People who film holidays, sports and property from the air need a small camera quadcopter that packs into a flat carrying case and is ready again in a few minutes, without tools. It is flown outdoors from a handheld 2.4 GHz remote and sends live pictures to a phone over 5 GHz.

The aircraft must hold its place by itself in the open and also low over the ground. It must find its way home and show its pilot at dusk which end is the nose. One control on the aircraft must cut the power to all rotors. Beginners will fly it, so hard landings and bent blades are part of its life. Wearing parts must be easy to change.

| Need | Target or limit |
|---|---|
| Yearly volume | 50,000 |
| Take-off mass | 420 g at most |
| Hover on one charge, still air | 18 min |
| Lift at full throttle | at least twice the weight |
| Any one piece, as packed | within 240 x 240 x 65 mm |
| Camera | 4K, aimed anywhere from straight down to level (90°) |
| Room under the camera on flat ground, at any aim | at least 8 mm |
| Rotor vibration that reaches the camera in hover | a quarter at most |
| Control range over open ground | 800 m |
| Charging | USB-C, 5 V 2 A, within 5 h |
| Weather | dry, 0 to 35 °C |

---

**What has to lie flat in the case**

The case allows 240 mm each way and the rotors want to be large, so I start there. Ideal hover power is inversely proportional to rotor radius, and 18 minutes is a lot for a small battery. I choose discs of about 140 mm on motors 190 mm apart. Neighbouring discs are then 50 mm apart, and each clears the body by about 9 mm.

Open, the rotors span 330 mm. Rigid blades could be parked on the diagonals, but the motors would have to come in to ±70 mm: 70 + 70 × 0.71 = 120 mm. Neighbouring discs would then touch and sweep over the body. Folding arms would pack smaller than I need. Each hinge would carry about 0.2 N·m at full lift (2.0 N at 100 mm) and pass the motor's supply and throttle leads. So the arms stay fixed and only the blades fold, inward over the arms. The airframe then measures 213 × 213 mm.

Height is the other limit. A camera that looks straight down needs legs, and on them the aircraft stands about 114 mm high. Hinged legs would still leave the camera hanging below. I make both skids and the whole camera pod come off by hand. The airframe with its pack is then 51 mm high, and the pod on its side 58 mm.

**Holding 18 minutes**

At 370 g the weight is 3.63 N. Over four discs of 0.061 m² in all, the ideal power is 3.63^1.5 / √(2 × 1.2 × 0.061) = 18 W. Small blades and motors turn roughly a third of their supply into that, so I count on 52 W, or 13 W a motor. With some 3 W for the electronics, 18 minutes takes 55 × 0.3 = 16.5 Wh.

Two 2,500 mAh lithium-polymer cells in series hold 18.5 Wh and weigh 104 g. At the permitted 420 g, hover power would rise to 52 × (420/370)^1.5 = 63 W and the cells would fall short. I therefore hold the design to 370 g. One large cell would halve the voltage and double the 24 A peak, which is too much for a 25 A connector.

Hover at 7,200 rpm takes 11 mN·m a motor. A 1505 outrunner gives 14 mN·m continuously and 25 mN·m for some seconds, so it drives the blades directly, without gears. Lift grows with the square of speed. At 11,000 rpm that is at best 370 × (11,000/7,200)² = 860 g, and I count on 830 g. This uses the motor's whole peak: 25 mN·m at 4.3 mN·m/A is 5.8 A, against 6 A from its speed controller.

A blade of about 1.4 g, centred some 35 mm out, pulls with 1.4 g × 35 mm × (1,152 rad/s)² = 65 N. I design for 85 N. The eye is 7 mm across with a 3.2 mm hole and 2 mm thick, which gives 85 / 7.6 mm² = 11 MPa. The hole's edge sees roughly three times as much, perhaps at a weld line. That glass-filled nylon lasts there isn't shown; the eye needs a fatigue test before release. Each blade turns on the 3 mm shoulder of its own screw with 0.2 mm of axial play, so tightening the screw doesn't clamp it, and a bent blade costs one screw to change.

**Two shells for body and arms**

Separate arms bolted to a body would put four loaded joints where the wires pass. Instead an upper and a lower ABS shell meet at one seam and close each arm into a box with 1.2 mm walls. At 50,000 a year nearly all the plastic pieces are injection moulded. Straight draw then sets the shapes: half a degree of draft or more on most standing walls, 3° at the battery bay's mouth, where cavity and core shut on each other, and hooks formed through windows, without slides.

Three screws close each arm. The two shells won't shrink quite alike, so the screw holes are 2.2 mm for 1.7 mm screws. The outermost boss, 3.8 mm across, stands in a 4.0 × 4.5 mm slot that is close across the arm and free along it.

Each speed controller is a 50.5 × 11 mm strip inside its arm. Lamps under the motors, green in front and red behind, show the heading.

The pack slides in from the tail between two ribs and latches. Its charger and USB-C socket are inside it, so it can charge away from the aircraft. Flame-retardant ABS encloses the cells, but for a window behind the latch; the polycarbonate film that closes it needs the same rating. A carrier roofs the bay and bears the flight board. The satellite receiver lies under the canopy's nose, outside the rotor discs. The compass sits at the tail, away from the pack's leads, and the control antenna stands in the chin, 39 mm ahead of the cells. A downward flow camera in the pod holds position low over the ground.

**A steady picture above the grass**

A fixed 110° lens pointing 45° down would at best just cover both level and straight down. Each view would be a crop from the frame's edge and no longer 4K. So the head tilts through 90° in a U-shaped yoke. It weighs about 18 g. Even with its centre 10 mm off the axis it needs 1.8 mN·m, and a small direct-drive motor gives 3 mN·m continuously. Opposite the motor, a hollow pin in a ball bearing lets the camera's lead through on the axis.

The tilt axis is 33 mm above the ground. The barrel's corner reaches 22.6 mm from it, which leaves 10.4 mm at the worst angle. When level, the lens stands ahead of the runners.

The yoke hangs from the pod's base on four hollow silicone dampers of about 0.5 N/mm each. With some 32 g on 2 N/mm, the camera swings at 40 Hz. Hover shakes at 120 Hz, so about 1/(3² − 1) = 1/8 gets through. The 1 W video module sits on a thermal pad in an aluminium U, with slots below and above for air.

**What comes off, and how it goes together**

Four hooks hold the pod. It goes up against the belly and slides back 4 mm, which also mates its single plug, and a tongue locks it. Bent too far, the tongue could crack and drop the pod on someone. A strap under the belly therefore stops it 1.8 mm down, just after its barb lets go; its root is then stretched by about 3 × 1.8 × 1.8 / (2 × 18²) = 1.5%. Whether ABS takes that at every packing must be tested; if it cracks, the tongue must be longer. The core forms the strap through the tongue's slot, which makes the mould harder. Each skid foot has a solid peg for the landing and a split, barbed one that holds with an estimated 18 N. The pegs are off centre, so a skid fits only one way.

The lower shell is filled from above: pack connector, speed controllers, carrier, boards. Motors and lamps are fixed from below. The leads in the arms are soldered to the speed controllers from above before the shells close. Canopy and power button are already on the upper shell. Skids, pod, pack and blades come last. The button works an electronic main switch that cuts all drives, and pulling the pack isolates everything.

**Against the brief**

- Volume: met; the processes suit 50,000 a year.
- Mass: met, 370 g estimated from the parts.
- Hover: to be tested, also at 0 °C, where the cells give less; 16.5 of 18.5 Wh leaves little reserve. If it falls short, the cells must grow or the airframe lose mass.
- Lift: to be tested; 830 g is 2.2 times the weight, but for some seconds only, then 1.3 times. The buyer must say whether that is enough; if not, it needs larger motors, whose mass costs hover time.
- Packing: met; 213 × 213 × 51 mm for the airframe and 58 mm for the pod on its side.
- Camera: met, 4K and 90°.
- Room under the camera: met, 10.4 mm at the worst angle.
- Vibration: to be tested; an eighth by calculation.
- Range: to be tested.
- Hard landings: not shown. A drop height must be agreed, then pegs, legs and arms worked out for it.
- Holding place, way home, nose at dusk: to be tested. Low down, the flow camera relies on the barometer for height; a range sensor may have to be added.
- Set-up: by hand, without tools; its time is to be measured.
- Charging: to be tested; 18.5 Wh at 7 W is 2.6 h before losses and the final taper.
- Weather: to be tested. The open motors depend on their own spin and the propellers' wash for cooling, which must be measured, and the speed controllers sit in closed arms. Full throttle held in still, hot air could bring the ABS bosses to an estimated 95 to 105 °C, at which ABS softens and an arm could give way in flight. So after some seconds the flight board cuts all four motors back together, to a mean of 14 mN·m; a limit in each speed controller would cost it the steering. That leaves (14/25)² = 31% of the winding heat and 14/11 × 370 = 470 g of lift. The rotors then turn a quarter slower, so with a quarter less cooling a rise of 70 °C falls to 70 × 0.31 / 0.75 = 29 °C, and in air of 35 °C the bosses stay at about 64 °C. A heat run on the first samples must set the time.

Some weak spots stay open. The pack's current turns the compass by an estimated 2° in hover and 6° at full throttle, which the flight board must correct. A firm pull takes a skid off, by intent. Nothing protects the boards if cells are soldered in backwards, so assembly must check for that, a step its order still lacks. A reversed lithium cell can also catch fire. One turned over can't be soldered in, since its off-centre tabs then lie 6 mm from their slots in the pack board and are too short to reach them; the check is for a cell delivered with its poles swapped.

design.py (build123d, millimetres) builds the pieces and their assembly, and ends with product, the parts list, where each made piece names the folder of its shop programs. Its other words: bodies: what moves as one, the first standing still; joins: how the copies of a body hold; joints: a tree, each at 0 in the pose drawn; after: joints that move first; holds_by: the pair that keeps a setting, or hand, or load; stops: copies that meet at the end of a range; cables: drawn only; order: each copy with the way it comes from, and how far; show: about six seconds of the product at work; comes_out: pulls right out; limbs: a latch, tab or flap that bends as part of its piece; yearly: how many are made in a year; spec: the ratings, loads, sizes and flows of such a product; drives: what moves each axis; tools: tool points with their payload; balances: it walks, flies, swims or balances. Part 1 of 3:

FILE: design.py
import math
from functools import cache
from itertools import accumulate

from build123d import *


SEAM = 96  # above the floor
WALL = 1.2
DRAFT, SHUT_OFF = 1, 3  # the second where cavity and core shut on each other
INSIDE_R, ROOT_R = WALL / 2, 0.4  # between two walls, and at the root of a rib
SUB = Mode.SUBTRACT

# Tapping screws 1.7 and their bosses
SCREW_D, SCREW_PILOT, SCREW_CLEAR = 1.7, 1.35, 2
BOSS_D, WELL_D, WELL_BOSS_D = 3.8, 3.8, 5.8

# Hull: half widths (x, y) from the tail round to the nose
TAIL_Y, NOSE_Y = 71, -66
HULL_TAIL = [(14.6, TAIL_Y), (18.8, 69.2), (22.9, 62), (25, 54), (25.6, 45)]
HULL_WAIST = [(25.5, 34), (23.8, 25), (21.7, 14), (20.8, 0), (21.3, -14), (23.2, -27), (25, -37)]
HULL_BELLY = [(26.2, 34), (26.8, 25), (27, 14), (27, 0), (27, -14), (26.7, -27), (26, -37)]
HULL_NOSE = [(25.5, -46), (24.6, -54), (20.5, -61), (11, -65), (0, NOSE_Y)]
DECK, BELLY = 8, -27.5
FLOOR = BELLY + WALL
KEEL = [(1, 0, 0), (-8, 0.4, 1.4), (-16, 0.9, 4.6), (-22, 1.9, 9), (-25.5, 3.4, 13), (BELLY, 5.2, 16)]  # z, drawn in, chin swept back
DECK_WINDOWS = [(-44, 24, 29), (-17.5, 36, 27), (26, 36, 44)]  # y, width, length
DECK_TONGUE, RIB = (7, 2), 1.3  # width and root (y) of the tongue that keeps the button in; ribs at their root
BAY_MOUTH = Plane((0, 66, 0), x_dir=(1, 0, 0), z_dir=(0, -1, 0.03))  # the lower shell ends here, with draft

# Arms: the two of one side are one arc. y; x of inner edge, inner crease, outer crease, outer edge; rise; drop
ARM_ROWS = [
    (0, 10, 14.5, 24.5, 29, 7.5, 9),
    (10, 10.4, 15, 25.4, 30.3, 7.5, 9),
    (20, 12, 17.4, 28.6, 34.3, 7.4, 9),
    (30, 16.4, 23.2, 34.8, 41, 7.2, 8.9),
    (40, 24.4, 32.2, 43.3, 49.6, 6.9, 8.7),
    (50, 34.6, 42.4, 53, 59, 6.5, 8.4),
    (60, 45.8, 53.2, 63, 68.7, 6.1, 8.1),
    (70, 57.4, 64.1, 73.2, 78.6, 5.7, 7.8),
    (80, 69, 75, 83.5, 88.5, 5.4, 7.5),
    (88, 78.3, 83.7, 91.7, 96.5, 5.2, 7.3),
    (95, 86.4, 91.3, 98.9, 103.5, 5, 7.1),
]
ARM_BAND = 1.5  # upright band at the seam
MOTOR_XY = 95
MOTOR_R = MOTOR_XY * math.sqrt(2)
ARMS = [(1, -1), (1, 1), (-1, 1), (-1, -1)]  # front left, rear left, rear right, front right
ARM_SCREWS = [(47, 1.4), (86.5, 1.4), (112.5, 0.5)]  # along the diagonal, and off it
ARM_SEAT, ARM_CLEAR = -2.2, 2.2  # the holes are coarse, since the two shells shrink unlike
PILOT_PLAY, PILOT_SLOT = 0.2, 0.5  # the outer boss of each arm stands in a slot: close across the arm, longer along it
NACELLE_D, NACELLE_BORE, COLLAR, NACELLE_DROP, MOTOR_WEB = 23.2, 20.2, 5.8, 8.5, 1.6

# Canopy
CANOPY_WALL = 1.5
CANOPY_FLANK = [(DECK - 1, 0.35), (11, 0.6), (14.5, 1.5), (19, 4.2)]  # z, drawn in
CROWN = [(-70, 8.8), (-60, 13.2), (-50, 15.6), (-40, 16.8), (-25, 17.5), (0, 17.8), (25, 17.7), (50, 17.3), (75, 16.4)]  # y, z
CROWN_CAMBER, CROWN_HALF = 1.2, 30
GROOVE_W, GROOVE_DEPTH = 0.65, 0.55
PANEL_W, PANEL_Y, PANEL_R, PANEL_BOW = 36, (-59.8, -33.6), 6.5, 2
PANEL_GROOVES, PANEL_PITCH, PANEL_GROOVE_Y = 19, 1.45, (-56.5, -38)
TAIL_GROOVES, TAIL_PITCH, TAIL_GROOVE_Y = 3, 1.3, 35
CANOPY_SCREWS = [(sx * x, y) for x, y in ((18, -42), (15, 56)) for sx in (-1, 1)]
CANOPY_PINS, CANOPY_PIN_D = [(8, 62), (-8, 0)], 2
BUTTON_Y, BUTTON_D, BUTTON_TOP, BUTTON_TRAVEL = 21.5, 9.4, 17.7, 0.3
BUTTON_FLANGE_D, BUTTON_STOP, BUTTON_STEM_D = 11.6, 15, 2.6
BUTTON_LIFT = 0.3  # free under the canopy, so that no sum of tolerances holds the switch down

# Outrunner 1505, 12 slots and 14 magnets
BELL_D, BELL_BORE, BELL_Z, BELL_ROOF = 19, 17.6, (3, 12.5), 2.5
MOTOR_PCD, MOTOR_FOOT, MOTOR_TUBE_D, MOTOR_SHAFT_D = 12, 2.6, 6.4, 2
STATOR_D, STATOR_Z, SLOTS, MAGNETS, MAGNET_T = 15.2, (4, 9), 12, 14, 0.95
MOTOR_BEARING, MOTOR_BEARING_Z = (2, 5, 2.5), (0.6, 6.5)  # MR52ZZ
BELL_WINDOW_R, BELL_WINDOW_ANGLE = (3.4, 8), 42

# Blades: distance from the pivot; leading and trailing edge; their heights; thickness
BLADE_ROWS = [
    (0, -2.8, 2.8, 1, 1, 1.7),
    (4, -3.4, 3.6, 1.4, 1, 1.7),
    (8, -5.6, 5.6, 3, 0.8, 1.6),
    (14, -7.3, 8.3, 4.9, 0.6, 1.5),
    (22, -7.7, 10.3, 5.4, -0.5, 1.35),
    (31, -7.3, 11, 4.8, -1, 1.2),
    (42, -6.2, 10, 4, -0.7, 1.1),
    (52, -4.8, 8, 3.3, -0.1, 1.05),
    (58, -3.9, 6, 2.9, 0.4, 1),
    (62, -3.2, 3.8, 2.7, 0.9, 0.95),
    (64, -2.7, 1.4, 2.6, 1.5, 0.9),
]
BLADE_CAMBER, BLADE_WALL, BLADE_BEVEL, BLADE_EDGE = 0.025, 0.88, 1, 0.3  # camber over chord; the least wall that fills runs on to a short bevel at the trailing edge
AIRFOIL = [(0, 0), (0.02, 0.6), (0.08, 0.92), (0.3, 1)]  # along the chord from its round nose; share of the thickness
BLADE_EYE_D, BLADE_EYE_T, BLADE_PITCH = 7, 2, 11.5
PIVOT_D, PIVOT_L, PIVOT_PLAY, PIVOT_HEAD, PIVOT_THREAD = 3, 2.2, 0.2, (4.8, 1.2), (2, 2.5)
PIVOTS, PIVOT_RELIEF = [(-BLADE_PITCH / 2, 0), (BLADE_PITCH / 2, 0)], 0.5  # a counterbore takes the run-out of the screw's thread
CROSS = (2.6, 0.7, 0.8)  # span, width and depth of the recess
# Each rotor as it lies folded: sense of rotation seen from above, angle of the bell, fold of the upper and of the lower blade.
ROTORS = [(-1, 211, 80, 106.5), (1, 164, 63, 116), (-1, 65, 111, 75), (1, 334, 78, 108.5)]
BLADE_SWING = (127.5, 134)  # past straight out, until the upper or the lower blade meets the other's eye

# Lamps under the motors
LAMP_BOARD_D, LAMP_BOARD_Z, THIN_BOARD = 18.6, -6.4, 0.8
LAMP_SCREWS = [(6.6 * math.cos(a), 6.6 * math.sin(a)) for a in (math.radians(60), math.radians(-60))]
LAMP_DOME, LAMP_WALL = 3.2, 1.1
WIRE_SLOT = (-8.2, 2.6, 4.4)  # place, length, width

# Skids
SKID_X, SKID_FEET, SKID_RUNNER, SKID_SPLAY = 23, 52, 92, 21
SKID_W, SKID_BEND = (9, 7), 7  # width at the foot and at the runner; radius of the bends
SKID_SECTION = [(-1.5, 0), (1, 0.15), (2.6, 1), (3.2, 2.2)]  # outward, drawn in
SKID_DEEPER = 1.4  # the rim grows inward by so much from the runner to the foot, where a landing bends the leg most
FOOT_PLATE, FOOT_SHIFT = (6.4, 16, 3), -2.5
FOOT_POCKETS, FOOT_POCKET = (-7.8, -3.8, 0.2), (1.6, 2.8, 1)  # from the leg's middle; depth, length, height
PEG_D, PEG_L, PEG_YS = 3.7, 6.8, (3.5, -4)
PEG_XS = [(-3, 1.8), (-1.6, 2)]  # the outer peg is solid and takes the landing; both lie off centre, so that a skid fits one way only
PEG_PLAY, PEG_SEAT, PEG_R = 0.1, 5.2, 0.4  # in sockets this deep
PEG_SLIT, PEG_BARB = 1, 0.3  # the inner peg is split into two sprung prongs, with barbs that lead in and out
SKID_PAD = (6.6, 19.2)

# Pack
PACK_W, PACK_H, PACK_Y, PACK_WALL, PACK_GAP = 35, 22, (-25, TAIL_Y), 1.1, 0.3
PACK_Z = -PACK_GAP - PACK_H / 2
PACK_CAP_W, PACK_CAP_L, PACK_CAP_DROP = 26, 9, 3.7
PACK_STEP, PACK_STEP_Y = 4.7, (-17, -14.5)  # the seam steps up round the sockets
PACK_LIP, WELD_RIDGE = (0.55, 0.7), (0.45, 0.25)  # width and height of the step joint, and of the ridge that the weld melts
PACK_PULL = (18, 1.4, 2.2)  # lip under the cap, for a fingertip
LATCH_W, LATCH_L, LATCH_T, LATCH_BARB, LATCH_BARB_L = 12, 19, 1.3, 1.3, 6
LATCH_PLAY, LATCH_NUB, LATCH_SWING = 0.4, 1.3, 6  # behind the barb; the nub meets the cell guard before the latch is bent too far
FINGER_WINDOW = (16, 13)  # in the belly; the barb's flat pad reaches to its middle
LATCH_ROOT, LATCH_Z = PACK_Y[1] - PACK_CAP_L, -PACK_H / 2 - PACK_CAP_DROP
LATCH_WINDOW = (0, LATCH_ROOT - LATCH_L / 2 - 0.4, LATCH_W + 1, LATCH_L + 1)  # x, y, width, length
CELL, CELL_Y = (31.4, 81, 9.2), 27.5  # pouch cells, with 5% of room to swell
CELL_GUARD, PACK_FLOOR = (28, 78, 0.5), PACK_WALL - PACK_H / 2  # film that closes the window behind the latch
PACK_BOARD, PACK_BOARD_Y, BOARD_T = (32.2, 19), -17, 1
CELL_ZS = [PACK_FLOOR + CELL_GUARD[2] + k * CELL[2] for k in (0.5, 1.5)]
CELL_TOP = CELL_ZS[1] + CELL[2] / 2
TAB, TAB_X, TAB_Z = (5, 5.8, 0.2), 9, 3.2  # two flat tabs in a cell's seal; the upper cell lies turned over, which puts them in series
TAB_SLOT = (6, 1)  # plated, in the pack's board; each tab lies against the outer wall of its slot
CELL_TABS = [(sx * TAB_X, z + way * (TAB_Z + (TAB[2] - TAB_SLOT[1]) / 2)) for z, way in zip(CELL_ZS, (-1, 1)) for sx in (-1, 1)]
THERMISTOR, THERMISTOR_Y, THERMISTOR_PADS = (3.6, 18, 0.5), 0, [(-0.9, 8), (0.9, 8)]  # film type, on the upper cell
CHARGE_LAMP, CHARGE_LAMP_D = (14.2, 7), 1.4  # on the pack's board, under a hole in the lid
CONNECTOR, CONNECTOR_BLADES, CONNECTOR_PITCH = (13, 7), 4, 2.5  # blade connector
BAY_SCREWS, BAY_PLUG_L, BAY_PLUG_GAP = [(-10.5, -28.7), (10.5, -28.7)], 6, 0.2  # the bulkhead stops the pack short of the plug's body
BAY_RIB_TOP, BAY_FLARE_Y, BAY_FLARE, BAY_GUSSET = -9, 52, 30, 7  # the side ribs guide the pack, and open toward the mouth
BULKHEAD_TOP = PACK_Z - 1.5  # under the pack's seam, clear of the gate marks on its nose
USB, USB_X = (8.9, 3.2, 6.8), 17.1  # USB-C receptacle with four shell stakes
RAIL_X, RAIL_Y = 11, (PACK_Y[0] - 0.5, 58)
BELLY_VENTS = [(sx * x, y) for x in (13.3, 15.9) for y in (24, 37) for sx in (-1, 1)]
SPRUE_Y, SPRUE_D, SPRUE_STUB = 2, 5.5, 0.8  # under the belly, where the pod's lid has a recess for its stub

# Boards in the hull
CARRIER_W, CARRIER_Y, CARRIER_SPINE, CARRIER_SPINE_Y = 37, (-34, 51), 24, (-58, 68.6)  # its tail roofs the bay up to the mouth
CARRIER_WINDOWS = [(-25, 21), (2, 26), (33, 14)]  # y, length
ANTENNA, POD_ANTENNA, POD_ANTENNA_Y = (28, 6, 0.5), (16, 6, 0.5), 15  # self-adhesive film antennas
ANTENNA_Y, ANTENNA_Z, ANTENNA_LEAN = -52, -14, 0.6  # on a rib in the chin, 39 ahead of the cells
CARRIER_SCREWS = [(sx * 20.2, y) for y in (-7, 47) for sx in (-1, 1)]
SHELF_X, SHELF_Y, CARRIER_EAR = 17, -48.5, 5.4  # two posts in the chin bear the carrier's nose and the satellite module on it
SHELF_SCREWS = [(sx * SHELF_X, SHELF_Y) for sx in (-1, 1)]
FLIGHT_BOARD, FLIGHT_Z = (34, 60), 4.2
FLIGHT_SCREWS = [(sx * 13.5, sy * 26.5) for sx in (-1, 1) for sy in (-1, 1)]
SOCKET, SOCKET_MOUTH, SOCKET_PLUG = (4.3, 2.9), 2.6, 2  # JST SH, 1 mm pitch: depth and height; its mouth and its plug's end lie toward -y
FLIGHT_SOCKETS, FLIGHT_SOCKET_Y, RADIO_SOCKET = {4: -6.8, 6: 5.8}, -26.6, (-1.2, 27.2)  # x, by the number of poles
COMPASS, COMPASS_AT, COMPASS_SOCKET_Y = (14, 14), (0, 59), -3.6  # at the tail, far from the pack's leads
COMPASS_PINS, FLIGHT_COMPASS_SOCKET = [(-5, 4), (5, 4)], (8.3, 26.6)
PIN_D, PIN_HOLE = 1.5, 1.7  # moulded pins that locate boards
SWITCH, SWITCH_PLUNGER = (5.2, 1.2), (2, 0.6)
GPS_Y, GPS_BOARD, GPS_PATCH, GPS_H, TAPE_T = -46, 20, 18, (3, 4), 1
ESC_PITCH = ARM_SCREWS[1][0] - ARM_SCREWS[0][0]
ESC_PIN = 3.4  # beyond each of its screws
ESC = (ESC_PITCH + 2 * ESC_PIN + 4.2, 11)

# Pod base; its heights are from the top of its lid
BASE_Z, LID_T = BELLY, 1.8
BASE_W, BASE_Y, BASE_H, BASE_R = 37, (-46, 17), 9.5, 4
FLOW_Y, FLOW_PAD, FLOW_RING, FLOW_BORE = 4, 11.5, 10, 6
BASE_VENTS, BASE_VENT_PITCH, BASE_VENT, BASE_VENT_Y = 8, 2.6, (1.1, 5.5), -6
BASE_LEDGE_Y, BASE_LEDGE, BASE_BLOCK, BASE_BLOCK_X = -10.4, (1.2, 0.7), (7, 2.4, 1.6), 12.5  # ahead of the vents, between two blocks
BASE_SCREWS = [(sx * 13.5, y) for y in (-28, 11.5) for sx in (-1, 1)]
GIMBAL_BOARD, GIMBAL_Z = (33, 58), -3.4
GIMBAL_SOCKETS, GIMBAL_SOCKET_Y = {4: -4.5, 6: 4.5}, -14
HOOKS, HOOK_W, HOOK_L, POD_SLIDE = [(sx * 14.5, y) for y in (-40, -2) for sx in (-1, 1)], 4, 1.6, 4
HOOK_PLAY = 0.05  # under the toes, and to the ends of their slots, which stop the pod before its plug bottoms
HOOK_WINDOWS, HOOK_UNDER = [(x, y + HOOK_L / 2 + POD_SLIDE / 2) for x, y in HOOKS], FLOOR - BASE_Z + HOOK_PLAY
TONGUE_W, TONGUE_L, TONGUE_BARB, TONGUE_BARB_Y = 10, 18, 0.9, 30
TONGUE_STOP, TONGUE_STOP_Y, TONGUE_STOP_GAP = (14, 3, 1.5), 33.3, 1.8  # strap under the tongue: width, length, thickness; the pod goes up ahead of it
POD_PLUG, POD_PLUG_Y, POD_PIN_Z, POD_PIN_L = (10, 4, 5.2), -36, 3.3, 3
POD_SOCKET_Y, POD_FLANGE = (POD_PLUG_Y + POD_PLUG[1] / 2 + 0.4, PACK_Y[0] - RIB - 0.05), (13, 1.2)  # its flange lies between two cheeks and the bulkhead
DAMPERS, DAMPER_GAP = [(sx * 12, y) for y in (-39.5, -17.5) for sx in (-1, 1)], 6
DAMPER_BALL, DAMPER_NECK, DAMPER_FLANGE, DAMPER_BORE, DAMPER_WALL = 10, 7.2, (8.8, 1.3), 6, 0.55  # hollow, 0.5 N/mm: the camera hangs at about 40 Hz, the rotors hover at 120
POD_CABLE_HOLE = (0, -24, 7, 5)  # x, y, width, length

# Yoke and head; their sizes are from the tilt axis, with the lens along -z
TILT_Y, TILT_Z, TILT_RANGE = -48, -63, 90
YOKE_W, YOKE_GAP, YOKE_R, YOKE_Y, YOKE_TOP = 50, 39.5, 9.5, (16.5, 37), 16.8
YOKE_CORNER, YOKE_CHAMFER, YOKE_FACET = (3, 9), (5, 3), 1.2
YOKE_BOSS_D, YOKE_OVER = 15, 58
YOKE_VENTS, YOKE_VENT_PITCH, YOKE_VENT, YOKE_VENT_Y, YOKE_PANEL = 9, 2.5, (1, 12), 28, (26, 15.4, 0.3)
YOKE_OUTLETS, YOKE_OUTLET = [(sx * x, 22.5) for x in (10.2, 12.4, 14.6) for sx in (-1, 1)], (1.1, 6)  # in its top, for the warm air
VIDEO, VIDEO_Y, VIDEO_CAN = (33, 14), 26.8, (17, 12, 2)  # the module lies with its can down
VIDEO_PLUGS, VIDEO_PLUG_TOP = (-8, -3, 3), 2.4  # x of the camera's, the supply's and the antenna's
YOKE_SCREWS, VIDEO_SCREWS = [(-19.5, 22), (19.5, 22)], [(-13, VIDEO_Y), (13, VIDEO_Y)]
HANGER_SCREWS, HANGER_LIFT = [(-6.5, 20.5), (6.5, 20.5), (0, 32.5)], 1.2
HANGER_T = 2  # of the damper plate
SPREADER, SPREADER_T, SPREADER_Z = (33, 16.6, 16.5), 0.76, -4.4  # a U that lines the yoke
PAD_T, PAD_SQUEEZE = 1, 0.15  # thermal pad between can and spreader
VIDEO_Z = SPREADER_Z + SPREADER_T + PAD_T - PAD_SQUEEZE + VIDEO_CAN[2]
HEAD_W, HEAD_L, HEAD_FRONT, HEAD_BACK, HEAD_R = 38.5, 26.5, 10, 8.5, 2.5
HEAD_RIM = (1.9, 0.25)  # round the sunk front face: width, height
BARREL_D, BARREL_L, LENS_RING_D, LENS_D = 29, 18.5, 23, 7
HEAD_SCREWS = [(sx * 13.4, sy * 9.6) for sx in (-1, 1) for sy in (-1, 1)]
TILT_MOTOR_D, TILT_MOTOR_X, TILT_FLATS, TILT_SHAFT = 12, (19.6, 22.2, 27.6), (10.4, 2.4), (4, 3, 15.5)  # its lead leaves the stator inside the yoke's arm
IDLER_BEARING, IDLER_BORE, IDLER_FLANGE, IDLER_LIP, IDLER_NECK = (6, 10, 3), 4.5, (8.5, 0.8), 1, 1.3  # MR106ZZ; the bore passes the plug of the camera's lead end-on
IDLER_GRIP = 0.04  # of the pin in the bearing
IDLER_LIP_R = IDLER_BEARING[1] / 2 - 0.6  # of the head's wall, which keeps the bearing in
YOKE_SEATS = [(1, TILT_MOTOR_D / 2 + 0.4), (-1, IDLER_BEARING[0] / 2)]  # side and radius


# ---------------------------------------------------------------- features
def tan(degrees):
    return math.tan(math.radians(degrees))


def drafted(sketch, z0, z1, draft, mode=Mode.ADD):
    """A plan extruded from z0 up or down to z1, and drawn in by the draft."""
    solid = extrude(sketch, abs(z1 - z0), dir=(0, 0, 1), taper=draft, mode=Mode.PRIVATE)
    add(Pos(0, 0, z0) * (solid if z1 > z0 else solid.mirror(Plane.XY)), mode=mode)


def posts(spots, d, z0, z1, mode=Mode.ADD, draft=DRAFT):
    """Round bosses or cored holes: rooted at z0, d across at their free end z1."""
    high = abs(z1 - z0)
    radii = (d / 2 + high * tan(draft), d / 2)
    with Locations(*[(x, y, (z0 + z1) / 2) for x, y in spots]):
        if draft:
            Cone(*(radii if z1 > z0 else radii[::-1]), high, mode=mode)
        else:
            Cylinder(d / 2, high, mode=mode)


def pads(spots, w, l, z0, z1, mode=Mode.ADD, r=0, draft=DRAFT):
    """Rectangular pads, ribs or windows: w by l at z0, drawn in toward z1."""
    with BuildSketch() as roots:
        with Locations(*spots):
            RectangleRounded(w, l, r) if r else Rectangle(w, l)
    drafted(roots.sketch, z0, z1, draft, mode)


def holes(spots, d, z0, z1):
    posts(spots, d, z0, z1, SUB, draft=0)


def windows(spots, w, l, z0, z1, r=0):
    pads(spots, w, l, z0, z1, SUB, r, draft=0)


def across(points, w, mode=Mode.ADD, x=0):
    """A side profile (y, z), extruded w wide about x."""
    with BuildSketch(Plane.YZ.offset(x)) as profile:
        Polygon(*points, align=None)
    extrude(profile.sketch, w / 2, both=True, mode=mode)


def mirrored(spots):
    return [(sx * x, y) for x, y in spots for sx in (-1, 1)]


def turned(points, axis=Axis.Z, mode=Mode.ADD):
    """A profile revolved about z (points r, z) or about x (points x, r)."""
    with BuildSketch(Plane.XZ if axis == Axis.Z else Plane.XY) as profile:
        Polygon(*points, align=None)
    revolve(profile.sketch, axis, mode=mode)


def sharp_edges(solid):
    """The outer edges of a solid, without the seams at which its faces run smoothly into each other."""
    normals = lambda edge: [face.normal_at(edge @ 0.5) for face in solid.faces() if edge in face.edges()]
    return [edge for edge in solid.edges() if Vector.get_angle(*normals(edge)) > 5 and not edge.is_interior]


def middle(span):
    return (span[0] + span[1]) / 2


def length(span):
    return span[1] - span[0]


ORIGIN = [(0, 0)]


# ---------------------------------------------------------------- airframe
def arm_frame(arm, along=MOTOR_R, off=0, z=0):
    """A place on an arm, x outward along its diagonal; off is toward the nose or tail."""
    sx, sy = arm
    return Rot(0, 0, math.degrees(math.atan2(sy, sx))) * Pos(along, off * sx * sy, z)


def on_arms(local, along=MOTOR_R, off=0):
    return [tuple((arm_frame(arm, along, off) * Pos(*spot)).position)[:2] for arm in ARMS for spot in local]


MOTORS = on_arms(ORIGIN)
MOTOR_HOLES = [(MOTOR_PCD / 2 * math.cos(k * math.tau / 3), MOTOR_PCD / 2 * math.sin(k * math.tau / 3)) for k in range(3)]
FEET = [(sx * SKID_X, sy * (SKID_FEET / 2 + FOOT_SHIFT)) for sx in (-1, 1) for sy in (-1, 1)]
PEG_BLOCK = (PACK_W / 2 + RIB / 2, SKID_X + SKID_PAD[0] / 2 - WALL / 2)  # round each socket, from the bay's rib to the hull
PEGS = [(middle(xs), length(xs), SKID_FEET / 2 + y) for xs, y in zip(PEG_XS, PEG_YS)]  # x, width and y in the skid


def height_at(rows, x, column):
    a, b = next((a, b) for a, b in zip(rows, rows[1:]) if a[0] <= x <= b[0])
    return a[column] + (b[column] - a[column]) * (x - a[0]) / (b[0] - a[0])


def hull_outline(flank, z, inset, chin=0):
    """The hull in plan at height z, drawn in by inset, its nose swept back by chin."""
    half = [Vector(x, y) for x, y in HULL_TAIL + flank + HULL_NOSE]
    steps = [(b - a).length for a, b in zip(half, half[1:])]
    ways = [Vector(1, 0), *((b - a).normalized() * (c - b).length + (c - b).normalized() * (b - a).length for a, b, c in zip(half, half[1:], half[2:])), Vector(-1, 0)]
    half = [p + Vector(w.Y, -w.X).normalized() * inset + Vector(0, chin * max(0, p.Y / NOSE_Y) ** 2, z) for p, w in zip(half, ways)]
    points = half + [Vector(-p.X, p.Y, p.Z) for p in half[-2::-1]]
    run = [0, *accumulate(steps + steps[::-1])]
    return Wire([Edge.make_spline(points, [Vector(1, 0), Vector(1, 0)], parameters=run, scale=False), Edge.make_line(points[-1], points[0])])


@cache
def upper_hull(inset=0):
    past = 2 if inset else 1
    return Solid.make_loft([hull_outline(HULL_WAIST, z, inset + z * tan(2)) for z in (-past, DECK - inset)], ruled=True)


@cache
def lower_hull(inset=0):
    sections = []
    for k, (z, drawn, chin) in enumerate(KEEL):
        share = k / (len(KEEL) - 1)
        sections.append(hull_outline(HULL_BELLY, z + inset * share**2 + (k == 0) * bool(inset), drawn + inset * (1 - 0.45 * share**3), chin))
    return Solid.make_loft(sections)


@cache
def arm_arcs(side, inset=0):
    """Both arcs of arms above (side 1) or below (-1) the seam: a flat back between two bevelled flanks."""
    rows = [(-r[0], *r[1:]) for r in ARM_ROWS[:0:-1]] + ARM_ROWS
    past, sections = 2 if inset else 1, []
    for k, (y, inner, inner_top, outer_top, outer, rise, drop) in enumerate(rows):
        a, b = rows[max(k - 1, 0)], rows[min(k + 1, len(rows) - 1)]
        high, flanks = rise if side > 0 else drop, []
        for edge, crease, way, column in ((inner, inner_top, 1, 1), (outer, outer_top, -1, 4)):
            slant = math.hypot(1, (b[column] - a[column]) / (b[0] - a[0]))
            lean = math.atan2(abs(crease - edge) / slant, high - ARM_BAND)
            knee = ARM_BAND - inset * math.tan(lean / 2)
            band = [(edge + way * slant * (inset + z * tan(3)), z) for z in (-past, knee)]
            flanks.append([*band, (crease + way * slant * inset * math.tan(math.pi / 4 - lean / 2), high - inset)])
        sections.append([Vector(x, y, side * z) for x, z in flanks[0] + flanks[1][::-1]])
    creases = [Edge.make_spline(list(line), parameters=[row[0] for row in rows]) for line in zip(*sections)]
    flanks = [Face.make_surface_from_curves(a, b) for a, b in zip(creases, creases[1:] + creases[:1])]
    arc = Solid(Shell(flanks + [Face(Wire.make_polygon(sections[k])) for k in (0, -1)]))
    return [arc, arc.mirror(Plane.YZ)]


@cache
def arm_rooms(side):
    """The inside of both arcs, rounded where the back meets the flanks."""
    arc = arm_arcs(side, WALL)[0]
    creases = arc.edges().sort_by(SortBy.LENGTH)[-6:].sort_by(Axis.Z, reverse=side > 0)[:2]
    room = arc.fillet(INSIDE_R, creases)
    return [room, room.mirror(Plane.YZ)]


def arm_screws(*which):
    return [spot for k in which for spot in on_arms(ORIGIN, *ARM_SCREWS[k])]


def arm_back(k, column):
    """Rise (column 5) or drop (6) of the arm at its k-th screw."""
    return height_at(ARM_ROWS, sum(ARM_SCREWS[k]) / math.sqrt(2), column)


def make_upper_shell():
    with BuildPart() as room:
        add(upper_hull(WALL))
        fillet(room.edges().group_by(Axis.Z)[-1], INSIDE_R)
    with BuildPart() as shell:
        add(upper_hull())
        add(arm_arcs(1))
        posts(MOTORS, NACELLE_D - 2 * COLLAR * tan(2), -1, COLLAR, draft=2)
        add(room.part, mode=SUB)
        add(arm_rooms(1), mode=SUB)
        posts(MOTORS, NACELLE_BORE, -2, COLLAR + 0.1, SUB, draft=1.5)
        split(bisect_by=Plane.XY, keep=Keep.TOP)
        for y, w, l in DECK_WINDOWS:
            windows([(0, y)], w, l, DECK - 1.5 * WALL, DECK + 1, r=3)
        tongue = (DECK_TONGUE[1], BUTTON_Y + 3.2)
        pads([(0, middle(tongue))], DECK_TONGUE[0], length(tongue), DECK - WALL, DECK, r=2)
        holes([(0, BUTTON_Y)], BUTTON_STEM_D + 0.6, DECK - WALL, DECK)
        holes(CANOPY_SCREWS, SCREW_CLEAR, DECK - 1.5 * WALL, DECK + 1)
        holes(CANOPY_PINS, CANOPY_PIN_D + 0.2, DECK - 1.5 * WALL, DECK + 1)
        for k, end in enumerate((0, 0, -BOARD_T)):  # the outer boss is a pilot in the lower shell
            posts(arm_screws(k), BOSS_D, arm_back(k, 5) - WALL / 2, end, draft=2)
        holes(arm_screws(0, 1, 2), SCREW_PILOT, -BOARD_T, 4.4)
    return shell.part


@cache
def lower_room(inset):
    """The inside of the lower shell: hull, arms up to the nacelles, and skid pads."""
    with BuildPart() as room:
        add(lower_hull(inset))
        split(bisect_by=BAY_MOUTH.offset(inset), keep=Keep.TOP)
        add(arm_rooms(-1) if inset == WALL else arm_arcs(-1, inset))
        posts(MOTORS, NACELLE_BORE + 2 * inset - 0.5, -NACELLE_DROP, 3, SUB)
        pads(FEET, SKID_PAD[0] - 2 * inset + 0.4, SKID_PAD[1] - 2 * inset + 0.4, -6, BELLY + inset + 0.1, r=2.6 - inset, draft=0.7)
    return room.part


def bay_mouth(mode):
    """Its edges lean, since the core shuts on the cavity along them"""
    bay, cap, step = PACK_W / 2 + PACK_GAP, PACK_CAP_W / 2 + PACK_GAP, PACK_Z - PACK_H / 2 - PACK_GAP
    with BuildSketch(Plane.XZ.offset(-BAY_MOUTH.origin.Y + 1)) as mouth:
        half = [(bay - (step + 0.2) * tan(SHUT_OFF), 1), (bay, step + 1.2), (bay - 1.2, step), (cap + (step - FLOOR) * tan(SHUT_OFF), step), (cap, FLOOR)]
        Polygon(*half, *[(-x, z) for x, z in half[::-1]], align=None)
    extrude(mouth.sketch, 2 * WALL, both=True, mode=mode)


def bay_frame():
    """Two side ribs, two rails and the bulkhead, which is tied to the plug's posts, all rounded into the floor; and in the chin the antenna's rib and the carrier's two front posts."""
    inner, front, root = PACK_W / 2 + PACK_GAP / 2, PACK_Y[0] - RIB, FLOOR - WALL / 2
    flare = (8 * tan(BAY_FLARE), 8)
    with BuildPart() as frame:
        with BuildSketch() as sides:
            Polygon((inner, front), (inner + RIB, front), (inner + RIB, BAY_FLARE_Y - 0.4), (inner + RIB + flare[0], BAY_FLARE_Y + flare[1] - 0.8), (inner + flare[0], BAY_FLARE_Y + flare[1]), (inner, BAY_FLARE_Y), align=None)
            mirror(about=Plane.YZ)
        drafted(sides.sketch, root, BAY_RIB_TOP, 0.55)
        pads([(0, PACK_Y[0] + (PACK_Z - root) * tan(0.6) - (RIB + 0.15) / 2)], 2 * inner + RIB, RIB + 0.15, root, BULKHEAD_TOP, draft=0.6)
        pads([(0, PACK_Y[0])], CONNECTOR[0] + 2.8, 4 * RIB, PACK_Z, PACK_Z - CONNECTOR[1] / 2 - 0.3, SUB)
        posts(BAY_SCREWS, BOSS_D, root, PACK_Z, draft=0.6)
        holes(BAY_SCREWS, SCREW_PILOT, PACK_Z, PACK_Z - 6)
        x, y = BAY_SCREWS[1]
        pads(mirrored([(x, front - 0.3)]), BOSS_D - 1, 2, root, BULKHEAD_TOP, draft=0.6)
        pads(mirrored([(RAIL_X, middle(RAIL_Y))]), 1.1, length(RAIL_Y), root, PACK_Z - PACK_H / 2, r=ROOT_R, draft=0.6)
        span = (POD_PLUG_Y, BAY_FLARE_Y + flare[1] + 2)
        pads([(0, middle(span))], 2 * (inner + flare[1]), length(span), root - 0.2, FLOOR, draft=0)  # the floor under them
        floor = frame.faces().filter_by(Plane.XY).filter_by_position(Axis.Z, FLOOR - 0.01, FLOOR + 0.01).sort_by(SortBy.AREA)[-1]
        fillet([edge for root_line in floor.inner_wires() for edge in root_line.edges()], ROOT_R)
        windows([(0, POD_SOCKET_Y[1] + 0.05 - POD_FLANGE[1] / 2)], POD_FLANGE[0] + 0.4, POD_FLANGE[1], FLOOR, FLOOR + 2 * ROOT_R)  # left square for the socket's flange
        for sx in (-1, 1):
            foot, top = y - BOSS_D / 2 - BAY_GUSSET, y - BOSS_D / 2 + 0.3
            add(Solid.make_loft([Wire.make_polygon([(sx * x + i * t / 2, end, z) for i, end in ((-1, y - 1), (1, y - 1), (1, start), (-1, start))]) for t, start, z in ((RIB, foot, root), (RIB - 0.3, top, PACK_Z - 1))], ruled=True))
        cheek = (POD_SOCKET_Y[0], POD_SOCKET_Y[1] - POD_FLANGE[1] - 0.05)
        pads(mirrored([((POD_PLUG[0] + RIB) / 2 + 0.05, middle(cheek))]), RIB, length(cheek), root, FLOOR + 2.8)
        top = ANTENNA_Z + ANTENNA[1] / 2 + 0.5
        pads([(0, ANTENNA_Y + (ANTENNA_Z - root) * tan(ANTENNA_LEAN) - RIB / 2)], ANTENNA[0] + 1.5, RIB, root, top, draft=ANTENNA_LEAN)
        posts(SHELF_SCREWS, BOSS_D, root, 0, draft=0.6)
    return frame.part & lower_hull(WALL / 2)


def peg_sockets(mode):
    """They open toward the belly by their draft."""
    wider = 2 * (PEG_SEAT + 1) * tan(0.6)
    for x, w, y in PEGS:
        pads(mirrored([(SKID_X + x, y), (SKID_X + x, -y)]), w + PEG_PLAY + wider, PEG_D + wider, BELLY - 1, BELLY + PEG_SEAT, mode, PEG_R, draft=0.6)


def pilot_slots(w, z0, z1, draft, mode=Mode.ADD):
    """At the outer screw of each arm: w across the arm at z0, and longer along it."""
    with BuildSketch() as slots:
        with Locations(*[arm_frame(arm, *ARM_SCREWS[2]) for arm in ARMS]):
            SlotCenterToCenter(PILOT_SLOT, w)
    drafted(slots.sketch, z0, z1, draft, mode)


def make_lower_shell():
    with BuildPart() as lamp_room:
        posts(ORIGIN, NACELLE_BORE - 0.3, -NACELLE_DROP, -MOTOR_WEB)
        fillet(lamp_room.edges().group_by(Axis.Z)[-1], INSIDE_R)
    with BuildPart() as block:
        pads(ORIGIN, length(PEG_BLOCK), PEG_D + 2 * WALL, FLOOR - 0.3, BELLY + PEG_SEAT, r=WALL)
    with BuildPart() as shell:
        add(lower_hull())
        split(bisect_by=BAY_MOUTH, keep=Keep.TOP)
        add(arm_arcs(-1))
        posts(MOTORS, NACELLE_D - 2 * NACELLE_DROP * tan(2), 1, -NACELLE_DROP, draft=2)
        pads(FEET, SKID_PAD[0] + 0.4, SKID_PAD[1] + 0.4, -7, BELLY, r=2.6, draft=0.7)
        add(lower_room(WALL), mode=SUB)
        split(bisect_by=Plane.XY, keep=Keep.BOTTOM)
        # Mouth of the battery bay, its walls and rails, and the latch's window
        bay_mouth(SUB)
        add(bay_frame())
        catch = LATCH_ROOT - LATCH_L + LATCH_BARB_L + LATCH_PLAY
        windows([(0, catch - FINGER_WINDOW[1] / 2)], *FINGER_WINDOW, BELLY - 1, FLOOR + 1, r=1)
        windows(BELLY_VENTS, 1.4, 9, BELLY - 1, FLOOR + 0.5, r=0.6)
        # Slots for the pod's hooks, plug and catch
        slot = (-HOOK_L / 2 - POD_SLIDE - 0.2, HOOK_L / 2 + HOOK_PLAY)
        windows([(x, y + middle(slot)) for x, y in HOOKS], HOOK_W + 0.3, length(slot), BELLY - 1, FLOOR + 0.5)
        windows([(0, POD_PLUG_Y - POD_SLIDE / 2)], POD_PLUG[0] + 0.8, POD_PLUG[1] + POD_SLIDE + 0.8, BELLY - 1, FLOOR + 0.5)
        reach = (TONGUE_BARB_Y - 0.15, catch - FINGER_WINDOW[1] + 1)  # runs on into the latch's window, where a nail gets behind the tongue
        windows([(0, middle(reach))], TONGUE_W - 2, length(reach), BELLY - 1, FLOOR + 0.5)
        # Strap that stops the tongue just after its barb lets go; the core forms it through the slot, which is wider there
        w, l, t = TONGUE_STOP
        strap_top = BELLY - LID_T - TONGUE_STOP_GAP
        pads([(0, TONGUE_STOP_Y)], w, l, FLOOR - WALL / 2, strap_top - t)
        opening = (TONGUE_STOP_Y - l / 2 - 0.4, reach[1])
        pads([(0, middle(opening))], TONGUE_W + 1.2, length(opening), FLOOR + 0.5, strap_top, SUB, draft=SHUT_OFF)
        # Sockets of the skids, between the bay's ribs and the hull
        for _, _, y in PEGS:
            with GridLocations(2 * middle(PEG_BLOCK), 2 * y, 2, 2):
                add(block.part)
        peg_sockets(SUB)
        # Bosses of the carrier
        posts(CARRIER_SCREWS, BOSS_D, FLOOR - 0.1, 0, draft=0.6)
        holes(CARRIER_SCREWS + SHELF_SCREWS, SCREW_PILOT, 0, -6)
        # Screw wells in the arms
        pilot_slots(WELL_BOSS_D + 0.2, 0.9 - arm_back(2, 6), 0, DRAFT)
        for k, way in enumerate((-1, 1)):  # a pin beside two of the wells locates the speed controller
            posts(arm_screws(k), WELL_BOSS_D, 0.9 - arm_back(k, 6), -BOARD_T)
            pins = on_arms([(way * ESC_PIN, 0)], *ARM_SCREWS[k])
            posts(pins, PIN_D + 0.6, 0.6 - arm_back(k, 6), -BOARD_T)
            posts(pins, PIN_D, -BOARD_T, 0.4)
        posts(arm_screws(0, 1, 2), WELL_D, -10, ARM_SEAT, SUB, draft=0.6)
        pilot_slots(BOSS_D + PILOT_PLAY, 0, -BOARD_T, 0, SUB)
        holes(arm_screws(0, 1, 2), ARM_CLEAR, ARM_SEAT, 0)
        # Nacelles: the motor's seat above, the lamp's room below
        with Locations(*MOTORS):
            add(lamp_room.part, mode=SUB)
        posts(on_arms(LAMP_SCREWS), BOSS_D, -MOTOR_WEB / 2, LAMP_BOARD_Z + THIN_BOARD)
        holes(on_arms(LAMP_SCREWS), SCREW_PILOT, LAMP_BOARD_Z, 0)
        holes(on_arms(MOTOR_HOLES), 2.2, -MOTOR_WEB, 0)  # three M2 on a 12 mm circle
        holes(MOTORS, 5, -MOTOR_WEB, 0)
        holes(on_arms([(WIRE_SLOT[0] + 0.8, 0)]), 3.2, -MOTOR_WEB, 0)
    return shell.part


@cache
def crown(sunk=0):
    """All that lies under the canopy's top, which is cambered both ways."""
    sections = []
    for y, z in CROWN:
        left, top, right = (Vector(x, y, z - sunk - CROWN_CAMBER * bool(x)) for x in (-CROWN_HALF, 0, CROWN_HALF))
        corners = [right, Vector(CROWN_HALF, y, 0), Vector(-CROWN_HALF, y, 0), left]
        sections.append(Wire([Edge.make_three_point_arc(left, top, right), *(Edge.make_line(a, b) for a, b in zip(corners, corners[1:]))]))
    return Solid.make_loft(sections)


@cache
def canopy_body(inset=0):
    return Solid.make_loft([hull_outline(HULL_WAIST, z - bool(inset) * 0.4, drawn + inset) for z, drawn in CANOPY_FLANK]) & crown(inset)


def panel_outline(inset):
    half, back, front = PANEL_W / 2 - inset, PANEL_Y[1] - inset, PANEL_Y[0] + inset
    with BuildSketch() as panel:
        with BuildLine():
            Polyline((-half, front + PANEL_BOW), (-half, back), (half, back), (half, front + PANEL_BOW))
            ThreePointArc((half, front + PANEL_BOW), (0, front), (-half, front + PANEL_BOW))
        make_face()
        fillet(panel.vertices(), PANEL_R - inset)
    return panel.sketch


def make_canopy():
    frame, field = panel_outline(0), panel_outline(GROOVE_W)
    with BuildPart() as grooves:
        with BuildSketch(Plane.XY.offset(DECK)):
            add(frame)
            add(field, mode=SUB)
            with Locations((0, middle(PANEL_GROOVE_Y))), GridLocations(PANEL_PITCH, 0, PANEL_GROOVES, 1):
                Rectangle(GROOVE_W, length(PANEL_GROOVE_Y))
            with Locations((0, middle((TAIL_GROOVE_Y, TAIL_Y)))), GridLocations(TAIL_PITCH, 0, TAIL_GROOVES, 1):
                Rectangle(GROOVE_W, TAIL_Y - TAIL_GROOVE_Y)
        extrude(amount=12)
        add(crown(GROOVE_DEPTH), mode=SUB)
    with BuildPart() as room:
        add(canopy_body(CANOPY_WALL))
        fillet(room.faces().sort_by(Axis.Z)[-1].edges(), CANOPY_WALL / 2)
    with BuildPart() as canopy:
        add(canopy_body())
        add(room.part, mode=SUB)
        split(bisect_by=Plane.XY.offset(DECK), keep=Keep.TOP)
        add(grooves.part, mode=SUB)
        for x, y in CANOPY_SCREWS:
            posts([(x, y)], BOSS_D, height_at(CROWN, y, 1) - 1.2, DECK)
        holes(CANOPY_SCREWS, SCREW_PILOT, DECK, DECK + 6)
        for x, y in CANOPY_PINS:
            posts([(x, y)], CANOPY_PIN_D, height_at(CROWN, y, 1) - 0.8, DECK - WALL, draft=0.6)
        posts([(0, BUTTON_Y)], BUTTON_D + 2.8, BUTTON_TOP - 0.7, BUTTON_STOP + BUTTON_LIFT)
        holes([(0, BUTTON_Y)], BUTTON_D + 0.5, BUTTON_STOP, BUTTON_TOP + 1)
    return canopy.part


def make_power_button():
    foot = FLIGHT_Z + BOARD_T + SWITCH[1] + SWITCH_PLUNGER[1]
    with BuildPart() as button:
        posts(ORIGIN, BUTTON_D - 0.1, BUTTON_STOP, BUTTON_TOP)
        chamfer(button.edges().group_by(Axis.Z)[-1], 0.3)
        posts(ORIGIN, BUTTON_FLANGE_D, BUTTON_STOP, BUTTON_STOP - 1)
        posts(ORIGIN, BUTTON_D - 2.4, BUTTON_STOP - 1, BUTTON_TOP - 1.4, SUB)
        posts(ORIGIN, BUTTON_STEM_D - 0.3, BUTTON_TOP - 1, foot)
        pads(ORIGIN, WALL, BUTTON_D - 2.2, BUTTON_TOP - 1, DECK + 2 * BUTTON_TRAVEL, draft=0.6)  # fins, which the deck's tongue catches
        with BuildSketch(Plane.XY.offset(BUTTON_TOP)):  # the broken ring and bar that the thumb feels
            Circle(2.7)
            Circle(2.2, mode=SUB)
            with Locations((0, 2.4)):
                Rectangle(2.2, 2, mode=SUB)
            with Locations((0, 1.5)):
                Rectangle(0.5, 3)
        extrude(amount=-0.25, mode=SUB)
    return button.part


def make_board_carrier():
    with BuildPart() as carrier:
        with BuildSketch():
            with Locations((0, middle(CARRIER_Y))):
                RectangleRounded(CARRIER_W, length(CARRIER_Y), 2)
            with Locations((0, middle(CARRIER_SPINE_Y))):
                RectangleRounded(CARRIER_SPINE, length(CARRIER_SPINE_Y), 2)
            with Locations(*[(x - math.copysign(1.5, x), y) for x, y in CARRIER_SCREWS]):
                SlotOverall(8.4, CARRIER_EAR)
            with Locations((0, SHELF_Y)):
                SlotCenterToCenter(2 * SHELF_X, CARRIER_EAR)
        extrude(amount=WALL)
        for y, l in CARRIER_WINDOWS:
            windows([(0, y)], 17, l, 0, WALL, r=2)
        posts(FLIGHT_SCREWS, BOSS_D, WALL, FLIGHT_Z)
        posts([(0, BUTTON_Y)], 2.4, WALL, FLIGHT_Z)  # bears the push on the button
        tail = (CARRIER_Y[1] - 12, CARRIER_SPINE_Y[1] - 2)
        pads(mirrored([(CARRIER_SPINE / 2 - 1, middle(tail))]), 1, length(tail), WALL, WALL + 2.4)
        posts([(COMPASS_AT[0] + x, COMPASS_AT[1] + y) for x, y in COMPASS_PINS], PIN_D, WALL, WALL + THIN_BOARD + 0.4)
        holes(FLIGHT_SCREWS, SCREW_PILOT, 0, FLIGHT_Z)
        holes(CARRIER_SCREWS, SCREW_CLEAR, 0, WALL)
        holes(SHELF_SCREWS, ARM_CLEAR, 0, WALL)
    return carrier.part


def make_lamp_cover():
    """z = 0 on the nacelle's rim."""
    rim, spigot, top = NACELLE_D / 2 - 0.3, NACELLE_BORE / 2 - 0.25, LAMP_BOARD_Z + NACELLE_DROP
    inner = spigot - LAMP_WALL
    with BuildPart() as cover:
        turned([(0, -LAMP_DOME), (rim - 1.8, -LAMP_DOME), (rim - 0.2, -1.2), (rim, 0), (spigot, 0), (spigot - 0.1, top), (inner, top), (inner - 0.2, LAMP_WALL - LAMP_DOME), (0, LAMP_WALL - LAMP_DOME)])
        posts(LAMP_SCREWS, WELL_BOSS_D - 0.2, LAMP_WALL / 2 - LAMP_DOME, top)
        posts(LAMP_SCREWS, WELL_D - 0.3, -LAMP_DOME, top - WALL, SUB)
        holes(LAMP_SCREWS, SCREW_CLEAR, 0, top)
    return cover.part


def skid_x(outward, z, deeper=0):
    """The splayed plane that lies so far outward at the runner, and further in by deeper at the foot. z = 0 under the belly."""
    down = -z - FOOT_PLATE[2]
    return outward + down * tan(SKID_SPLAY) - deeper * (1 - down / (SEAM + BELLY - FOOT_PLATE[2]))


def skid_strip(outward, inset, top, deeper=0):
    """The U of a skid on one such plane, drawn in by inset."""
    low = -(SEAM + BELLY) + SKID_W[1] / 2
    lean = math.atan2((SKID_RUNNER - SKID_FEET) / 2, -low - FOOT_PLATE[2])
    place = lambda y, z: Vector(skid_x(outward, z, deeper), y, z)
    sides = []
    for way in (1, -1):
        head, knee = (SKID_FEET / 2 + way * (SKID_W[0] / 2 - inset), -FOOT_PLATE[2]), way * (SKID_W[1] / 2 - inset)
        corner = (SKID_RUNNER / 2 + knee * math.tan(math.pi / 4 + lean / 2), low - knee)
        slope = math.atan2(corner[0] - head[0], head[1] - corner[1])
        r = SKID_BEND + knee
        centre = (corner[0] - r * math.tan(math.pi / 4 + slope / 2), corner[1] + r)
        bend = [(centre[0] + r * math.cos(a), centre[1] + r * math.sin(a)) for a in (slope + (-math.pi / 2 - slope) * k / 6 for k in range(7))]
        sides.append(((head[0] - (top - head[1]) * math.tan(slope), top), bend))
    edges = []
    for head, bend in sides:
        for sy in (1, -1):
            edges += [Edge.make_line(place(sy * head[0], head[1]), place(sy * bend[0][0], bend[0][1])), Edge.make_spline([place(sy * y, z) for y, z in bend])]
        edges.append(Edge.make_line(place(*bend[-1]), place(-bend[-1][0], bend[-1][1])))
    edges += [Edge.make_line(*(place(sy * head[0], head[1]) for head, _ in sides)) for sy in (1, -1)]
    return Wire.combine(edges)[0]


def skid_channel(inset):
    rows = [(SKID_SECTION[0][0] - 1, inset - 0.06), (SKID_SECTION[1][0] - inset / 4, SKID_SECTION[1][1] + inset), (SKID_SECTION[3][0] - inset, SKID_SECTION[2][1] + 0.6 + inset * 0.7)]
    return Solid.make_loft([skid_strip(out, drawn, -FOOT_PLATE[2] - 0.3 * inset - 0.2 * k, SKID_DEEPER * (k == 0)) for k, (out, drawn) in enumerate(rows)], ruled=True)

def foot_plate():
    """Widest at the mould's parting, and drawn in toward both sides."""
    w, l, t = FOOT_PLATE
    rows = [(-w / 2, -w / 2, 0.04), (0, SKID_SECTION[0][0] - SKID_DEEPER, 0), (w / 2, w / 2, 0.14)]
    return Solid.make_loft([Wire.make_polygon([(top, drawn - l / 2, 0), (top, l / 2 - drawn, 0), (low, l / 2 - drawn, drawn - t), (low, drawn - l / 2, drawn - t)]) for top, low, drawn in rows], ruled=True)


def foot_pockets(mode):
    depth, l, h = FOOT_POCKET
    with Locations(*[(-FOOT_PLATE[0] / 2, sy * (SKID_FEET / 2 + y), -FOOT_PLATE[2] / 2) for y in FOOT_POCKETS for sy in (-1, 1)]):
        Box(2 * depth, l, h, mode=mode)


def make_skid():
    """The left one; z = 0 under the belly, x = 0 through the middle of the foot plates."""
    half, barb = (PEG_D - PEG_PLAY) / 2, PEG_D / 2 + PEG_BARB
    with BuildPart() as skid:
        add(Solid.make_loft([skid_strip(out, drawn, 0.3 - FOOT_PLATE[2], SKID_DEEPER * (k == 0)) for k, (out, drawn) in enumerate(SKID_SECTION)], ruled=True))
        add(skid_channel(WALL + 0.2), mode=SUB)
        with Locations(*[(0, y) for x, y in FEET if x > 0]):
            add(foot_plate())
        foot_pockets(SUB)
        for x, w, y in PEGS:
            pads([(x, y), (x, -y)], w, 2 * half, 0, PEG_L, r=PEG_R, draft=0)
        chamfer(skid.edges().group_by(Axis.Z)[-1], 0.3)
        x, w, y = PEGS[1]
        side = [(half, PEG_SEAT - PEG_PLAY / 2), (barb, PEG_SEAT + PEG_BARB), (half - 0.2, PEG_L - 0.1)]
        for at in (y, -y):
            across([(at + dy, z) for dy, z in side] + [(at - dy, z) for dy, z in side[::-1]], w - 2 * PEG_R, x=x)
        with BuildSketch(Plane.YZ.offset(x)):
            with Locations((y, PEG_L), (-y, PEG_L)):
                SlotOverall(2 * PEG_L - 0.1, PEG_SLIT, rotation=90)
        extrude(amount=w, both=True, mode=SUB)
    return skid.part


# ---------------------------------------------------------------- rotors
def blade_line(row, t):
    """The point of a blade's mean line at t: 0 the leading edge, 1 the trailing edge."""
    r, lead, trail, z_lead, z_trail, _ = row
    camber = BLADE_CAMBER * (trail - lead) * min(r / 14, 1)
    return Vector(r, lead + t * (trail - lead), z_lead + t * (z_trail - z_lead) + 4 * camber * t * (1 - t))


def blade_section(row):
    """One curve round the nose, and two bevels that meet at the trailing edge."""
    bevel = 1 - BLADE_BEVEL / (row[2] - row[1])
    halves = [(t, share * row[5] / 2) for t, share in AIRFOIL] + [((AIRFOIL[-1][0] + bevel) / 2, (2 * row[5] + BLADE_WALL) / 6), (bevel, BLADE_WALL / 2)]
    run = [math.sqrt(t) for t, _ in AIRFOIL] + [0.78, 0.97]
    upper, lower = ([blade_line(row, t) + Vector(0, 0, way * h) for t, h in halves] for way in (1, -1))
    tail = [lower[-1], *(blade_line(row, 1) + Vector(0, 0, way * BLADE_EDGE / 2) for way in (-1, 1)), upper[-1]]
    return Wire([Edge.make_spline(upper[:0:-1] + lower, parameters=[-u for u in run[:0:-1]] + run), *(Edge.make_line(a, b) for a, b in zip(tail, tail[1:]))])


@cache
def make_blade_a():
    """Turns clockwise, seen from above."""
    with BuildPart() as blade:
        add(Solid.make_loft([blade_section(row) for row in BLADE_ROWS]))
        posts(ORIGIN, BLADE_EYE_D, 0, BLADE_EYE_T, draft=0)
        holes(ORIGIN, PIVOT_D + PIVOT_PLAY, 0, BLADE_EYE_T)
    return blade.part


def make_blade_b():
    blade_a = make_blade_a()
    with BuildPart() as blade:
        add(blade_a)
        mirror(about=Plane.XZ, mode=Mode.REPLACE)
    return blade.part


def cross_recess(top, span, width, depth):
    with BuildSketch(Plane.XY.offset(top)) as cross:
        Rectangle(span, width)
        Rectangle(width, span)
    extrude(cross.sketch, -depth, mode=SUB)


def make_blade_screw():
    """M2 shoulder screw; z = 0 on the bell."""
    head, thread, top = PIVOT_HEAD[0] / 2, PIVOT_THREAD[0] / 2, PIVOT_L + PIVOT_HEAD[1]
    with BuildPart() as screw:
        turned([(0, -PIVOT_THREAD[1]), (thread, -PIVOT_THREAD[1]), (thread, 0), (PIVOT_D / 2, 0), (PIVOT_D / 2, PIVOT_L), (head, PIVOT_L), (head, top - 0.3), (head - 0.3, top), (0, top)])
        cross_recess(top, *CROSS)
    return screw.part


def make_motor_base():
    with BuildPart() as base:
        with BuildSketch():
            Circle(4.6)
            with PolarLocations(MOTOR_PCD / 4, 3):
                SlotCenterToCenter(MOTOR_PCD / 2, 4)
        extrude(amount=MOTOR_FOOT)
        posts(ORIGIN, MOTOR_TUBE_D, MOTOR_FOOT, STATOR_Z[1], draft=0)
        holes(ORIGIN, MOTOR_BEARING[1] - 0.8, 0, STATOR_Z[1])
        holes(ORIGIN, MOTOR_BEARING[1], 0, MOTOR_BEARING_Z[0] + MOTOR_BEARING[2])
        holes(ORIGIN, MOTOR_BEARING[1], MOTOR_BEARING_Z[1], STATOR_Z[1])
        holes(MOTOR_HOLES, 2, 0, MOTOR_FOOT)
    return base.part


def make_motor_stator():
    with BuildPart() as stator:
        with BuildSketch(Plane.XY.offset(STATOR_Z[0])):
            Circle(STATOR_D / 2)
            Circle(STATOR_D / 2 - 0.6, mode=SUB)
            with PolarLocations(STATOR_D / 2, SLOTS, 180 / SLOTS):
                Rectangle(2, 0.9, mode=SUB)
            with PolarLocations(5.4, SLOTS):
                Rectangle(3.6, 1)
            Circle(4)
            Circle(MOTOR_TUBE_D / 2, mode=SUB)
        extrude(amount=length(STATOR_Z))
    return stator.part


def make_motor_winding():
    """Twelve coils, and the ring of their leads under the stator."""
    with BuildPart() as winding:
        with BuildSketch(Plane.YZ.offset(4.4)) as coil:
            with Locations((0, middle(STATOR_Z))):
                RectangleRounded(2.2, length(STATOR_Z) + 1.4, 0.7)
                Rectangle(1, length(STATOR_Z), mode=SUB)
        one = extrude(coil.sketch, 2.4, mode=Mode.PRIVATE)
        with PolarLocations(0, SLOTS):
            add(one)
        turned([(4.9, MOTOR_FOOT + 0.3), (6.3, MOTOR_FOOT + 0.3), (6.3, STATOR_Z[0] - 0.4), (4.9, STATOR_Z[0] - 0.4)])
    return winding.part


def make_motor_bell():
    """Bell with its shaft; the clip under the lower bearing keeps it on."""
    r, bore, shaft, roof = BELL_D / 2, BELL_BORE / 2, MOTOR_SHAFT_D / 2, BELL_Z[1] - BELL_ROOF
    with BuildPart() as bell:
        turned([(0, -0.5), (shaft, -0.5), (shaft, 0.2), (1.5, 0.2), (1.5, MOTOR_BEARING_Z[0]), (shaft, MOTOR_BEARING_Z[0]), (shaft, STATOR_Z[1]), (1.4, STATOR_Z[1]), (2.4, roof),
                (bore, roof), (bore, BELL_Z[0]), (r, BELL_Z[0]), (r, BELL_Z[1] - 0.5), (r - 0.5, BELL_Z[1]), (shaft + 0.3, BELL_Z[1]), (shaft, BELL_Z[1] - 0.3), (shaft - 0.2, BELL_Z[1]), (0, BELL_Z[1])])
        with BuildSketch() as window:
            Polygon((0, 0), *[(r, way * r * tan(BELL_WINDOW_ANGLE / 2)) for way in (-1, 1)], align=None)
            Circle(BELL_WINDOW_R[1], mode=Mode.INTERSECT)
            Circle(BELL_WINDOW_R[0], mode=SUB)
            fillet(window.vertices(), 0.9)
        with BuildSketch(Plane.XY.offset(roof)) as four:
            for angle in (60, 120, 240, 300):
                add(window.sketch, rotation=angle)
        extrude(four.sketch, BELL_ROOF, mode=SUB)
        holes(PIVOTS, PIVOT_THREAD[0], roof, BELL_Z[1])
        holes(PIVOTS, PIVOT_THREAD[0] + 0.2, BELL_Z[1] - PIVOT_RELIEF, BELL_Z[1])
    return bell.part


def make_motor_magnets():
    with BuildPart() as magnets:
        turned([(BELL_BORE / 2 - MAGNET_T, STATOR_Z[0]), (BELL_BORE / 2, STATOR_Z[0]), (BELL_BORE / 2, STATOR_Z[1]), (BELL_BORE / 2 - MAGNET_T, STATOR_Z[1])])
        with PolarLocations(BELL_BORE / 2 - MAGNET_T, MAGNETS), Locations((0, 0, middle(STATOR_Z))):
            Box(1.4, 0.6, length(STATOR_Z), mode=SUB)
    return magnets.part


def make_ring(bore, outside, width):
    with BuildPart() as ring:
        turned([(bore / 2, 0), (outside / 2, 0), (outside / 2, width), (bore / 2, width)])
    return ring.part


# ---------------------------------------------------------------- pack; z = 0 on its seam
def pack_half(side, inset=0):
    with BuildPart() as half:
        pads([(0, middle(PACK_Y))], PACK_W - 2 * inset, length(PACK_Y) - 2 * inset, 0, side * (PACK_H / 2 - inset), r=2.6 - inset, draft=0.6)
        fillet(half.edges().group_by(Axis.Z)[-1 if side > 0 else 0], 1.5 - inset)
    return half.part


def pack_guides(side):
    """Slots for the pack's board."""
    deep = side * (PACK_H / 2 - PACK_WALL / 2)
    pads(mirrored([(PACK_W / 2 - 2.4, y) for y in (PACK_BOARD_Y + 0.7, PACK_BOARD_Y - BOARD_T - 0.7)]), 3.4, 1.2, deep, side * (PACK_BOARD[1] / 2 - 1))


def pack_openings(mode):
    """Notches in the case for its two sockets; below the seam their edges lean for the mould's shut-off."""
    notches = [((0, PACK_Y[0]), CONNECTOR[0] + 0.7, 3 * PACK_WALL, CONNECTOR[1] / 2 + 0.1), ((PACK_W / 2, PACK_BOARD_Y - BOARD_T - USB[1] / 2), 3 * PACK_WALL, USB[1] + 0.7, USB[0] / 2 + 0.2)]
    for spot, w, l, deep in notches:
        pads([spot], w, l, 0, -deep, mode, draft=SHUT_OFF)
        pads([spot], w, l, 0, PACK_STEP, mode, draft=-0.6)


def pack_step(mode, past=1):
    across([(PACK_Y[0] - past, 0), (PACK_STEP_Y[1], 0), (PACK_STEP_Y[0], PACK_STEP), (PACK_Y[0] - past, PACK_STEP)], PACK_W + 2 * past, mode)


def pack_lip(play=0):
    """The inner half of the rim behind the step, which stands up into the lid."""
    with BuildPart() as lip:
        for inset, mode in ((PACK_WALL - PACK_LIP[0] - play, Mode.ADD), (PACK_WALL + play, SUB)):
            pads([(0, middle(PACK_Y))], PACK_W - 2 * inset, length(PACK_Y) - 2 * inset, 0, PACK_LIP[1], mode, r=2.6 - inset, draft=0)
        split(bisect_by=Plane.XZ.offset(play - PACK_STEP_Y[1] - 1), keep=Keep.BOTTOM)
    return lip.part


def pack_cap(inset, mode):
    pads([(0, PACK_Y[1] - PACK_CAP_L / 2 - 0.1)], PACK_CAP_W - 2.2 * inset, PACK_CAP_L - 0.2 - 2.2 * inset, 2 - PACK_H / 2, LATCH_Z + inset, mode, r=2 - inset)
